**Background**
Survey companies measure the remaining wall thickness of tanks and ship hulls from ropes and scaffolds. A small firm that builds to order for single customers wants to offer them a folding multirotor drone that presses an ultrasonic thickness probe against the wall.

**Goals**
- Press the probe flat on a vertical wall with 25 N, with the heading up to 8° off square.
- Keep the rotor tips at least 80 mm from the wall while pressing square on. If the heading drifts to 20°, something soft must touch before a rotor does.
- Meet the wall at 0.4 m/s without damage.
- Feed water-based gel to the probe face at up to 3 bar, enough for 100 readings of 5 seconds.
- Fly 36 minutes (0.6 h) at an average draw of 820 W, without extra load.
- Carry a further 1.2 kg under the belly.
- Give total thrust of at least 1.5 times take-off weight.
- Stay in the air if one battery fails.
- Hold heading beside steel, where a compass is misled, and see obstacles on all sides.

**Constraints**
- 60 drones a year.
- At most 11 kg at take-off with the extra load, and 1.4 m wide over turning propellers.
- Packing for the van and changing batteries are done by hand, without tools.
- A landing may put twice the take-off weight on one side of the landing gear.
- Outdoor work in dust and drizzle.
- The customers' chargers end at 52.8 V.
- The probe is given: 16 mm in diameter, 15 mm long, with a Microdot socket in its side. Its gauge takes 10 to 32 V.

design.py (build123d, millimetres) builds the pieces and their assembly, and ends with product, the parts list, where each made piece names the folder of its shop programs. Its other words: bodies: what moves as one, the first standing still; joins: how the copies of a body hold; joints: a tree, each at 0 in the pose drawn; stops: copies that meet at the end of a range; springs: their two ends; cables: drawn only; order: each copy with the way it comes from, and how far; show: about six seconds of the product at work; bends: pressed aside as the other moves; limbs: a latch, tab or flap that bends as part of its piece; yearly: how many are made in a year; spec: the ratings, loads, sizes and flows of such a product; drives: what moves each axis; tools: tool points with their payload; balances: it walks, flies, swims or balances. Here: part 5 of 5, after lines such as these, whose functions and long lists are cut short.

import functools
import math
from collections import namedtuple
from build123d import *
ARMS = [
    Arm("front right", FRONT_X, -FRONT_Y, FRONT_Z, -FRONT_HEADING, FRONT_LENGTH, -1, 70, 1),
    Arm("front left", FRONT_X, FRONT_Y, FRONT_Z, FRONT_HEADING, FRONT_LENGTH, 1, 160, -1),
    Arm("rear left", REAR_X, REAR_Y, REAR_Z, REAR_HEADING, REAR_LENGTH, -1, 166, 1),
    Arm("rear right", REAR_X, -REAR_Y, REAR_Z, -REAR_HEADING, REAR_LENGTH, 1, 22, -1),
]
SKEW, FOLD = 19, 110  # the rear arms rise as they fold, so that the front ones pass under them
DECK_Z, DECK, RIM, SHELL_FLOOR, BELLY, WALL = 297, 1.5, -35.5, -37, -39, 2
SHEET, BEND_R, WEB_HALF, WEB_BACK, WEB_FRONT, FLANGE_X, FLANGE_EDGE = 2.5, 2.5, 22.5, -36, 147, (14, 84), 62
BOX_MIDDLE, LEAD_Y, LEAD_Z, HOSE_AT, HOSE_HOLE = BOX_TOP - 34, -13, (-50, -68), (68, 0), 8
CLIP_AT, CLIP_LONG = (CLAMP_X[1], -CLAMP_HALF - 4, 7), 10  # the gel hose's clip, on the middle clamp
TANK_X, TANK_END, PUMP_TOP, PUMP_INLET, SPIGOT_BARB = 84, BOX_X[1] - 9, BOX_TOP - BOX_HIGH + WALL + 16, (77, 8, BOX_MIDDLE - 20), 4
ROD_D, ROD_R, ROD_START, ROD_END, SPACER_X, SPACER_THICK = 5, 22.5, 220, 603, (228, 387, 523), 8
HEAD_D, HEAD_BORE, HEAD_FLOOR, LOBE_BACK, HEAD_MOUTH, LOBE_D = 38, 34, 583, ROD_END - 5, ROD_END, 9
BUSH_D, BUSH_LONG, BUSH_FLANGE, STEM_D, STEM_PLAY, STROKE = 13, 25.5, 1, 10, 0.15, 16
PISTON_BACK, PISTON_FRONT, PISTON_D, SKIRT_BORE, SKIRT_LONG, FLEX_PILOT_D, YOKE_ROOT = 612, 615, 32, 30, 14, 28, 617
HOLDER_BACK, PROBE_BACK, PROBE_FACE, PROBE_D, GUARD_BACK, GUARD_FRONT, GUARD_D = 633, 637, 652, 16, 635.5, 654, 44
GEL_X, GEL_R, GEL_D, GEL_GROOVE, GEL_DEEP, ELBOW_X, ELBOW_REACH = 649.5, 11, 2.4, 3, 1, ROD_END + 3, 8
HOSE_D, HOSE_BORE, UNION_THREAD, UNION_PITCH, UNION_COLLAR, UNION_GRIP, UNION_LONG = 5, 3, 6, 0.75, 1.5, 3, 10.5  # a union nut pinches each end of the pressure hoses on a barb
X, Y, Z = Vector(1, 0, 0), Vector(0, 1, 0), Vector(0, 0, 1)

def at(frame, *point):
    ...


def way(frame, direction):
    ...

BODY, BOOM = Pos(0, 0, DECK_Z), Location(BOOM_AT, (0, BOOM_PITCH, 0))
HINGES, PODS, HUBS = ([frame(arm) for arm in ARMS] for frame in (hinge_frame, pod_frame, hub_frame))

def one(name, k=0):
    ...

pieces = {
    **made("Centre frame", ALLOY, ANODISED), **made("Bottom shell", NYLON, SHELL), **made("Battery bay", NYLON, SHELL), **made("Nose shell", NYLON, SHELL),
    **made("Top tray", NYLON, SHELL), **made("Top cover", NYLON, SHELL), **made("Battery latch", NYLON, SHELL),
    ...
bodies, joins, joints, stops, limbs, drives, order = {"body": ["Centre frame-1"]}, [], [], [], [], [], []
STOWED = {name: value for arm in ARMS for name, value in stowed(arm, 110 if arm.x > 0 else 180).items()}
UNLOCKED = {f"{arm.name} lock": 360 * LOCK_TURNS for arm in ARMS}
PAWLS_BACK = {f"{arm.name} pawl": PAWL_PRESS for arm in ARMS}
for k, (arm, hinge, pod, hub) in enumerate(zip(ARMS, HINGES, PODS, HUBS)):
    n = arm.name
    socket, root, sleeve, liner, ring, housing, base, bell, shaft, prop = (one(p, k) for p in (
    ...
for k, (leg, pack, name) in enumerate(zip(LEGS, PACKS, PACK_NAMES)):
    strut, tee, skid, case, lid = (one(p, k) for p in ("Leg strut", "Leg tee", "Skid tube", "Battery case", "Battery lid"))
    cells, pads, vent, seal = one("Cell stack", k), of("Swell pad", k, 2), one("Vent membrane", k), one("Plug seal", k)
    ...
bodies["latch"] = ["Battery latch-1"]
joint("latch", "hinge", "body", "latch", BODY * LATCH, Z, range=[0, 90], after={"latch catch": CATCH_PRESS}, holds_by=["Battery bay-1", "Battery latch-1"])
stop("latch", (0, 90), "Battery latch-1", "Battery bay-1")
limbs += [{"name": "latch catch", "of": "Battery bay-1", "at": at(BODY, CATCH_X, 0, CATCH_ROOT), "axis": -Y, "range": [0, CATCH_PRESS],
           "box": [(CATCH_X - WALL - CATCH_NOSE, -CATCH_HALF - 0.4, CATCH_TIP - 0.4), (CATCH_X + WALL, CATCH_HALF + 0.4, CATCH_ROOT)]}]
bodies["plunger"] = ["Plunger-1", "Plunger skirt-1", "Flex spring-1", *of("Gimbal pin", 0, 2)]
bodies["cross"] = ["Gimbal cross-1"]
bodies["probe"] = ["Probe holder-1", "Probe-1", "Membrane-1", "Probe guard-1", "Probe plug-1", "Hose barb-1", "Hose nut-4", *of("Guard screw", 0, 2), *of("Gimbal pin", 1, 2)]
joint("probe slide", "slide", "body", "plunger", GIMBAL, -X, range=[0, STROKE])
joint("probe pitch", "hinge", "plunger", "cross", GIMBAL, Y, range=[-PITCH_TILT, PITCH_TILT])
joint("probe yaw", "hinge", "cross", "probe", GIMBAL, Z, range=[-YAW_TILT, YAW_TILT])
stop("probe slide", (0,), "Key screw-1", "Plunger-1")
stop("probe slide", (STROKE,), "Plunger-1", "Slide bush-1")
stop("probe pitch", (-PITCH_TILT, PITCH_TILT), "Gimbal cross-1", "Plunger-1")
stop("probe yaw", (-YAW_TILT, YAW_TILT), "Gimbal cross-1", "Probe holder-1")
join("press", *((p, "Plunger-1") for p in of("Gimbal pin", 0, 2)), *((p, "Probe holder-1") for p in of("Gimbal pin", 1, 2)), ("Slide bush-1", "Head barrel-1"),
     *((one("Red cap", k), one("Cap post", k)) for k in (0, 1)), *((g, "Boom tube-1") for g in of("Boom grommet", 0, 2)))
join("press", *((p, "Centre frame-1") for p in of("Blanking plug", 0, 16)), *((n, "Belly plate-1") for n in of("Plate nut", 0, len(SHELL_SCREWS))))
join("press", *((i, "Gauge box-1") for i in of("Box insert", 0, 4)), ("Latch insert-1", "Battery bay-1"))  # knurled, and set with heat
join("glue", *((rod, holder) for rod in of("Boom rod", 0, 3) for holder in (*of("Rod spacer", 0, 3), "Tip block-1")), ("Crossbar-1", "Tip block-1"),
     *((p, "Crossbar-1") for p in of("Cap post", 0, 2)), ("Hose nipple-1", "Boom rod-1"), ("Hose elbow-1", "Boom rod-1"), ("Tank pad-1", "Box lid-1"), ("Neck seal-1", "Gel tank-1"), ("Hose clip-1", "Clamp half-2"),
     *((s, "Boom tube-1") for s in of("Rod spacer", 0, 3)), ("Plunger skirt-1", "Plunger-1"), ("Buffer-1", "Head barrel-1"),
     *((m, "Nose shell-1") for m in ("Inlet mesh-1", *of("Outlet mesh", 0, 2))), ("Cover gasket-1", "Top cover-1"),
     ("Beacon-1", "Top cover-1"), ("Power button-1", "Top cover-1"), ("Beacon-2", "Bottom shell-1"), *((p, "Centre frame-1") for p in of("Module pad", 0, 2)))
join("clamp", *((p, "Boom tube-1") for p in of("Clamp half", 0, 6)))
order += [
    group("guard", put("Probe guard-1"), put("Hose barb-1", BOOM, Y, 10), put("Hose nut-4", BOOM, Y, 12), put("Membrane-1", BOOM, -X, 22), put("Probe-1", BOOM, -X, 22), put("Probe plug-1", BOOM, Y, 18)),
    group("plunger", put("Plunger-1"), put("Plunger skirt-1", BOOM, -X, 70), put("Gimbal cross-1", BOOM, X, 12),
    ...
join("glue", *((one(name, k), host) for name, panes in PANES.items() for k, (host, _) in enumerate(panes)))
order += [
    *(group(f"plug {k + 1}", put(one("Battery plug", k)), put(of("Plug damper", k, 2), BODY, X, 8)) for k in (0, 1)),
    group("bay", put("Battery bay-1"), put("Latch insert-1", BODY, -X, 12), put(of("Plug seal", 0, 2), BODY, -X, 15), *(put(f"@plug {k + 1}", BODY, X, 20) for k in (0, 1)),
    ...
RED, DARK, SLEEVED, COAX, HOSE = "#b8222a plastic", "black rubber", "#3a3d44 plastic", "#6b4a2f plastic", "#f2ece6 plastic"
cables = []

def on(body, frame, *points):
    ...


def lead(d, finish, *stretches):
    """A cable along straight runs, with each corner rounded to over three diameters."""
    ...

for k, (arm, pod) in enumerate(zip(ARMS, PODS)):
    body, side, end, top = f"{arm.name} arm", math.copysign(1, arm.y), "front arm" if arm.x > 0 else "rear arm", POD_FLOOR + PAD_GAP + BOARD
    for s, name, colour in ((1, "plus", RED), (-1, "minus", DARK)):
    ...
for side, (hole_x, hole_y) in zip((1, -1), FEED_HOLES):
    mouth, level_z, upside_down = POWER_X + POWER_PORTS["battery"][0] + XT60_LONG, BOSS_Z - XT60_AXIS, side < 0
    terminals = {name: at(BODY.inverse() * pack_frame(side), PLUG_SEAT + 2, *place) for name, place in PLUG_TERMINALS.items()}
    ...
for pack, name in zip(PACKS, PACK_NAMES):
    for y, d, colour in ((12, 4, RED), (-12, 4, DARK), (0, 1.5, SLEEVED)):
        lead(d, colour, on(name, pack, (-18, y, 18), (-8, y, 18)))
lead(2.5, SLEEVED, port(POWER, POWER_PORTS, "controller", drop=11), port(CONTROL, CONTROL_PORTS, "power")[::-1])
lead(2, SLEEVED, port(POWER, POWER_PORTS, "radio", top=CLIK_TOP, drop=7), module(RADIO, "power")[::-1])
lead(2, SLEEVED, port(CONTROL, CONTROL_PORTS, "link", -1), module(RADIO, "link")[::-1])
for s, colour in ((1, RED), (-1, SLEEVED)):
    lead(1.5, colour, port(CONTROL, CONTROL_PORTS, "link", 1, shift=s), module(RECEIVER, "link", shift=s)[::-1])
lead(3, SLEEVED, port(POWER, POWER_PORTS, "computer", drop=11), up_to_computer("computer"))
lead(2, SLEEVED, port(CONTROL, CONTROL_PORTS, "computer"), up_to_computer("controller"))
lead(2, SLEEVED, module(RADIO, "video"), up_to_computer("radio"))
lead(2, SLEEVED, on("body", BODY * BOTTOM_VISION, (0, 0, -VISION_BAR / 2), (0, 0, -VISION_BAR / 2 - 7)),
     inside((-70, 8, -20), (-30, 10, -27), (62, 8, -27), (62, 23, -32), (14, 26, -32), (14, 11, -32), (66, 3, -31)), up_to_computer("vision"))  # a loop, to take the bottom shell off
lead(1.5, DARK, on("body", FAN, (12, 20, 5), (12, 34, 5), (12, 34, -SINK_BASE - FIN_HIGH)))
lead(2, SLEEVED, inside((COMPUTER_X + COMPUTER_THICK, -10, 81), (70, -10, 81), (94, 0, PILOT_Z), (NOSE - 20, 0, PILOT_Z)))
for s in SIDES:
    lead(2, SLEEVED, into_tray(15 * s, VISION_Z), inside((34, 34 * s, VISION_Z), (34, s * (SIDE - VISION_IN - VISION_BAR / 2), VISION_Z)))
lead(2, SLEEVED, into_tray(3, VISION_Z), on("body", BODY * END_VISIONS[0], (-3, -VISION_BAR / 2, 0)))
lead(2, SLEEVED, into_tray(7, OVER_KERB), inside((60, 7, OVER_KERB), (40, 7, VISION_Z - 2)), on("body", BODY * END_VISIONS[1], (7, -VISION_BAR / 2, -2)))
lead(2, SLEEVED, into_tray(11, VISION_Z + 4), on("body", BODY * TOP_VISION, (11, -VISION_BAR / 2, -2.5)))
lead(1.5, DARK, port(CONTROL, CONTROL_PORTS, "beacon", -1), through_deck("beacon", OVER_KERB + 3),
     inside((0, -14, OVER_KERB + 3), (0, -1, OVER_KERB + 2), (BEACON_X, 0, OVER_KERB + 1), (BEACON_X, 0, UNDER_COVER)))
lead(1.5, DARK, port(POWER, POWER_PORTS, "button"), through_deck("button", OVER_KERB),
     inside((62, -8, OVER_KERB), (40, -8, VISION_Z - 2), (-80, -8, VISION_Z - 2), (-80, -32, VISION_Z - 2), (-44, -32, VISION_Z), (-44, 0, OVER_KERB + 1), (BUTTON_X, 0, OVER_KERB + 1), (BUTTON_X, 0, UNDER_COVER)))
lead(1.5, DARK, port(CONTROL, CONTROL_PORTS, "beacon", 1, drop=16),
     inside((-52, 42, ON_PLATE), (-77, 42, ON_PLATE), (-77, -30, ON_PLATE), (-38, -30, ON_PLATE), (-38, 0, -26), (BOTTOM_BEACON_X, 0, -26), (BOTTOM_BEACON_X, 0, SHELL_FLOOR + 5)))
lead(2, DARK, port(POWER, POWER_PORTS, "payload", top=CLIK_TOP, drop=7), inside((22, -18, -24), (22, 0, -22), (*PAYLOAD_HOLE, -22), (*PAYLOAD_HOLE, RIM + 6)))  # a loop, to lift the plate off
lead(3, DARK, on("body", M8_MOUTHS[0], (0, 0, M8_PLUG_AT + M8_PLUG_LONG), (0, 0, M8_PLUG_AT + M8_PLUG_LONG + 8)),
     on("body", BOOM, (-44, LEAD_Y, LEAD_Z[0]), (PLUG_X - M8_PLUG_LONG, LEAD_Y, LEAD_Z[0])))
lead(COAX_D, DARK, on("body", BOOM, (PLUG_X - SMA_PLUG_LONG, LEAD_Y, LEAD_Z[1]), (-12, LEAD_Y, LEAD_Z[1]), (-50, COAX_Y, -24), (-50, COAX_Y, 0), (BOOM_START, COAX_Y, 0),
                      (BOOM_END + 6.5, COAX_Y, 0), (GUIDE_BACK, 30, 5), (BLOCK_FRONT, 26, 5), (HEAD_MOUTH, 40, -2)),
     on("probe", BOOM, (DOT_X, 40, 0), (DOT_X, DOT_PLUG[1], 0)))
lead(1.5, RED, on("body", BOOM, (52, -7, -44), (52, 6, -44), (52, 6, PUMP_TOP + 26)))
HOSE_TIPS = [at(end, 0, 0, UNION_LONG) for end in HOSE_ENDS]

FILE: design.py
lead(HOSE_D, HOSE, on("body", BOOM, (TANK_X - SPIGOT_BARB, *PUMP_INLET[1:]), PUMP_INLET))
lead(HOSE_D, HOSE, on("body", BOOM, HOSE_TIPS[0], (*HOSE_AT, -18.5), (100, -27, -19.5), *(Vector(CLIP_AT) + X * x for x in (-15, 12)), (170, -25, -8), (188, -25, ROD_R), (196, 0, ROD_R), HOSE_TIPS[1]))
lead(HOSE_D, HOSE, on("body", BOOM, HOSE_TIPS[2], (ELBOW_X, 54, ROD_R)), on("probe", BOOM, (GEL_X, 54, 0), HOSE_TIPS[3]))  # a slack loop on the left, out of the way of the probe's pitch


FULL_THRUST, PROBE_PUSH = 45, 25  # newtons, of one rotor and on the wall


def spun(turns, beyond=None):
    return {name: 360 * turns + (beyond[name] if beyond else 0) for name in (f"{arm.name} rotor" for arm in ARMS)}


product = {
    "name": "Ultrasonic thickness gauge inspection drone",
    "yearly": 60,
    "pieces": pieces,
    "bodies": bodies,
    "joins": joins,
    "joints": joints,
    "stops": stops,
    "drives": drives,
    "tools": [{"on": "Probe guard-1", "at": at(BOOM, GUARD_FRONT, 0, 0), "payload_kg": 0},  # the probe pushes, and lifts nothing
              {"on": "Belly mount-1", "at": at(BODY, sum(FLANGE_X) / 2, 0, BELLY), "payload_kg": 1.2}],  # a further load on the hard points, about 9.5 kg at take-off
    "balances": True,
    "limbs": limbs,
    "bends": [["Buffer-1", "Plunger-1"], *([one("Plug seal", k), one("Battery lid", k)] for k in (0, 1))],
    "springs": [{"copy": "Push spring-1", "from": ["body", at(BOOM, HEAD_FLOOR + BUSH_FLANGE, 0, 0)], "to": ["plunger", at(BOOM, PISTON_BACK, 0, 0)]},
                {"copy": "Flex spring-1", "from": ["plunger", at(BOOM, PISTON_FRONT, 0, 0)], "to": ["probe", at(BOOM, GUARD_BACK, 0, 0)]}],
    # 52.8 V, 72 A peak: both batteries, each through its fuse and hot-swap switch, 4 mm leads, an XT60 and an ideal diode of its own, to the power board's bus,
    #     so that an empty bay's blades are dead and no battery feeds the other's fault; from there by a 25 A fuse,
    #     XT30s and 3 mm leads through hinge and arm to each speed controller, which limits its current to 18 A by a shunt, drives its motor by three 2 mm leads
    #     with bullet plugs, and makes 12 V for the pod's light.
    # 24 V, 1 A, fused: power board to the belly's M8 socket, and by a plugged lead to the thickness gauge, which drives the gel pump (6 V, 0.35 A)
    #     and the probe (2.8 mm coaxial lead through the boom, SMA to Microdot).
    # 24 V, 1 A: power board to the computer, which feeds and reads the six vision modules and the pilot camera, and runs the fan (5 V).
    # 12 V, 1 A: power board to the radio.
    # 5 V, 1 A: power board to the flight controller, and from it to the satellite receiver and, through a resettable fuse, both beacons.
    # Signals: flight controller to each speed controller (1.8 mm; the rotor's angle is read from the motor's own voltage), radio, receiver and computer;
    #     1.8 mm coaxial leads from the radio to the front antennas and from the receiver to the rear ones.
    # 3.3 V standby, always on: from either battery's manager, by its data lead and a diode, to the power button's pull-up.
    # The power board's low-voltage sockets all differ: button 2 poles, radio 3, payload 4, battery data 5, flight controller 6, computer 8.
    # The power button works both batteries' switches through the power board and their 2 mm data leads, and so cuts all drives;
    #     each battery is read on a bus of its own, through the power board's multiplexer.
    # Gel: tank, pump, 5 x 3 hose, nipple, the hollow top rod, elbow, 5 x 3 hose, and through the guard's groove over the membrane;
    #     6 ml/min of a gel of 1 Pa s and 100 Pa yield stress takes 1.8 bar in free air and 2.3 on the wall, of the pump's 3.
    "cables": cables,
    "order": order,
    "show": [
        {"move": spun(2), "seconds": 1.2, "steady": True},
        {"move": {**spun(4), "probe pitch": -22, "probe yaw": 8}, "seconds": 1, "steady": True},
        {"move": {**spun(6), "probe slide": STROKE - 6}, "seconds": 1, "steady": True},
        {"move": {**spun(8, STOWED), "probe slide": 0, "probe pitch": 0, "probe yaw": 0}, "seconds": 1},
        {"move": {**{name: value for name, value in STOWED.items() if "blade" in name}, **PAWLS_BACK}, "seconds": 0.6},
        {"move": UNLOCKED, "seconds": 0.8},
        *({"move": {**{f"{arm.name} fold": FOLD for arm in pair}, **dict.fromkeys(PAWLS_BACK, 0)}, "seconds": 0.8} for pair in (ARMS[2:], ARMS[:2])),
    ],
    "spec": {
        "grams": 7600,  # the budget: a carrier of 6.3 kg and 1.3 kg of boom; as drawn it comes to about 8.3 kg
        "volts": 52.8, "watts": 820, "run_hours": 0.6,
        "flows": [{"of": "water-based gel", "bar": 3, "bore": 2, "in": at(BOOM, a), "out": at(BOOM, b)} for a, b in (
            (HOSE_TIPS[1] + X, HOSE_TIPS[2] - Y), (HOSE_TIPS[3] - Y, (GUARD_FRONT - GEL_DEEP - 0.5, GEL_R, 0)))],
        "loads": [{"on": "Motor base-1", "newtons": FULL_THRUST, "way": Z, "at": PODS[0].position},
                  {"on": "Probe guard-1", "newtons": PROBE_PUSH, "way": way(BOOM, -X), "at": at(BOOM, GUARD_FRONT, 0, 0)}],
    },
}
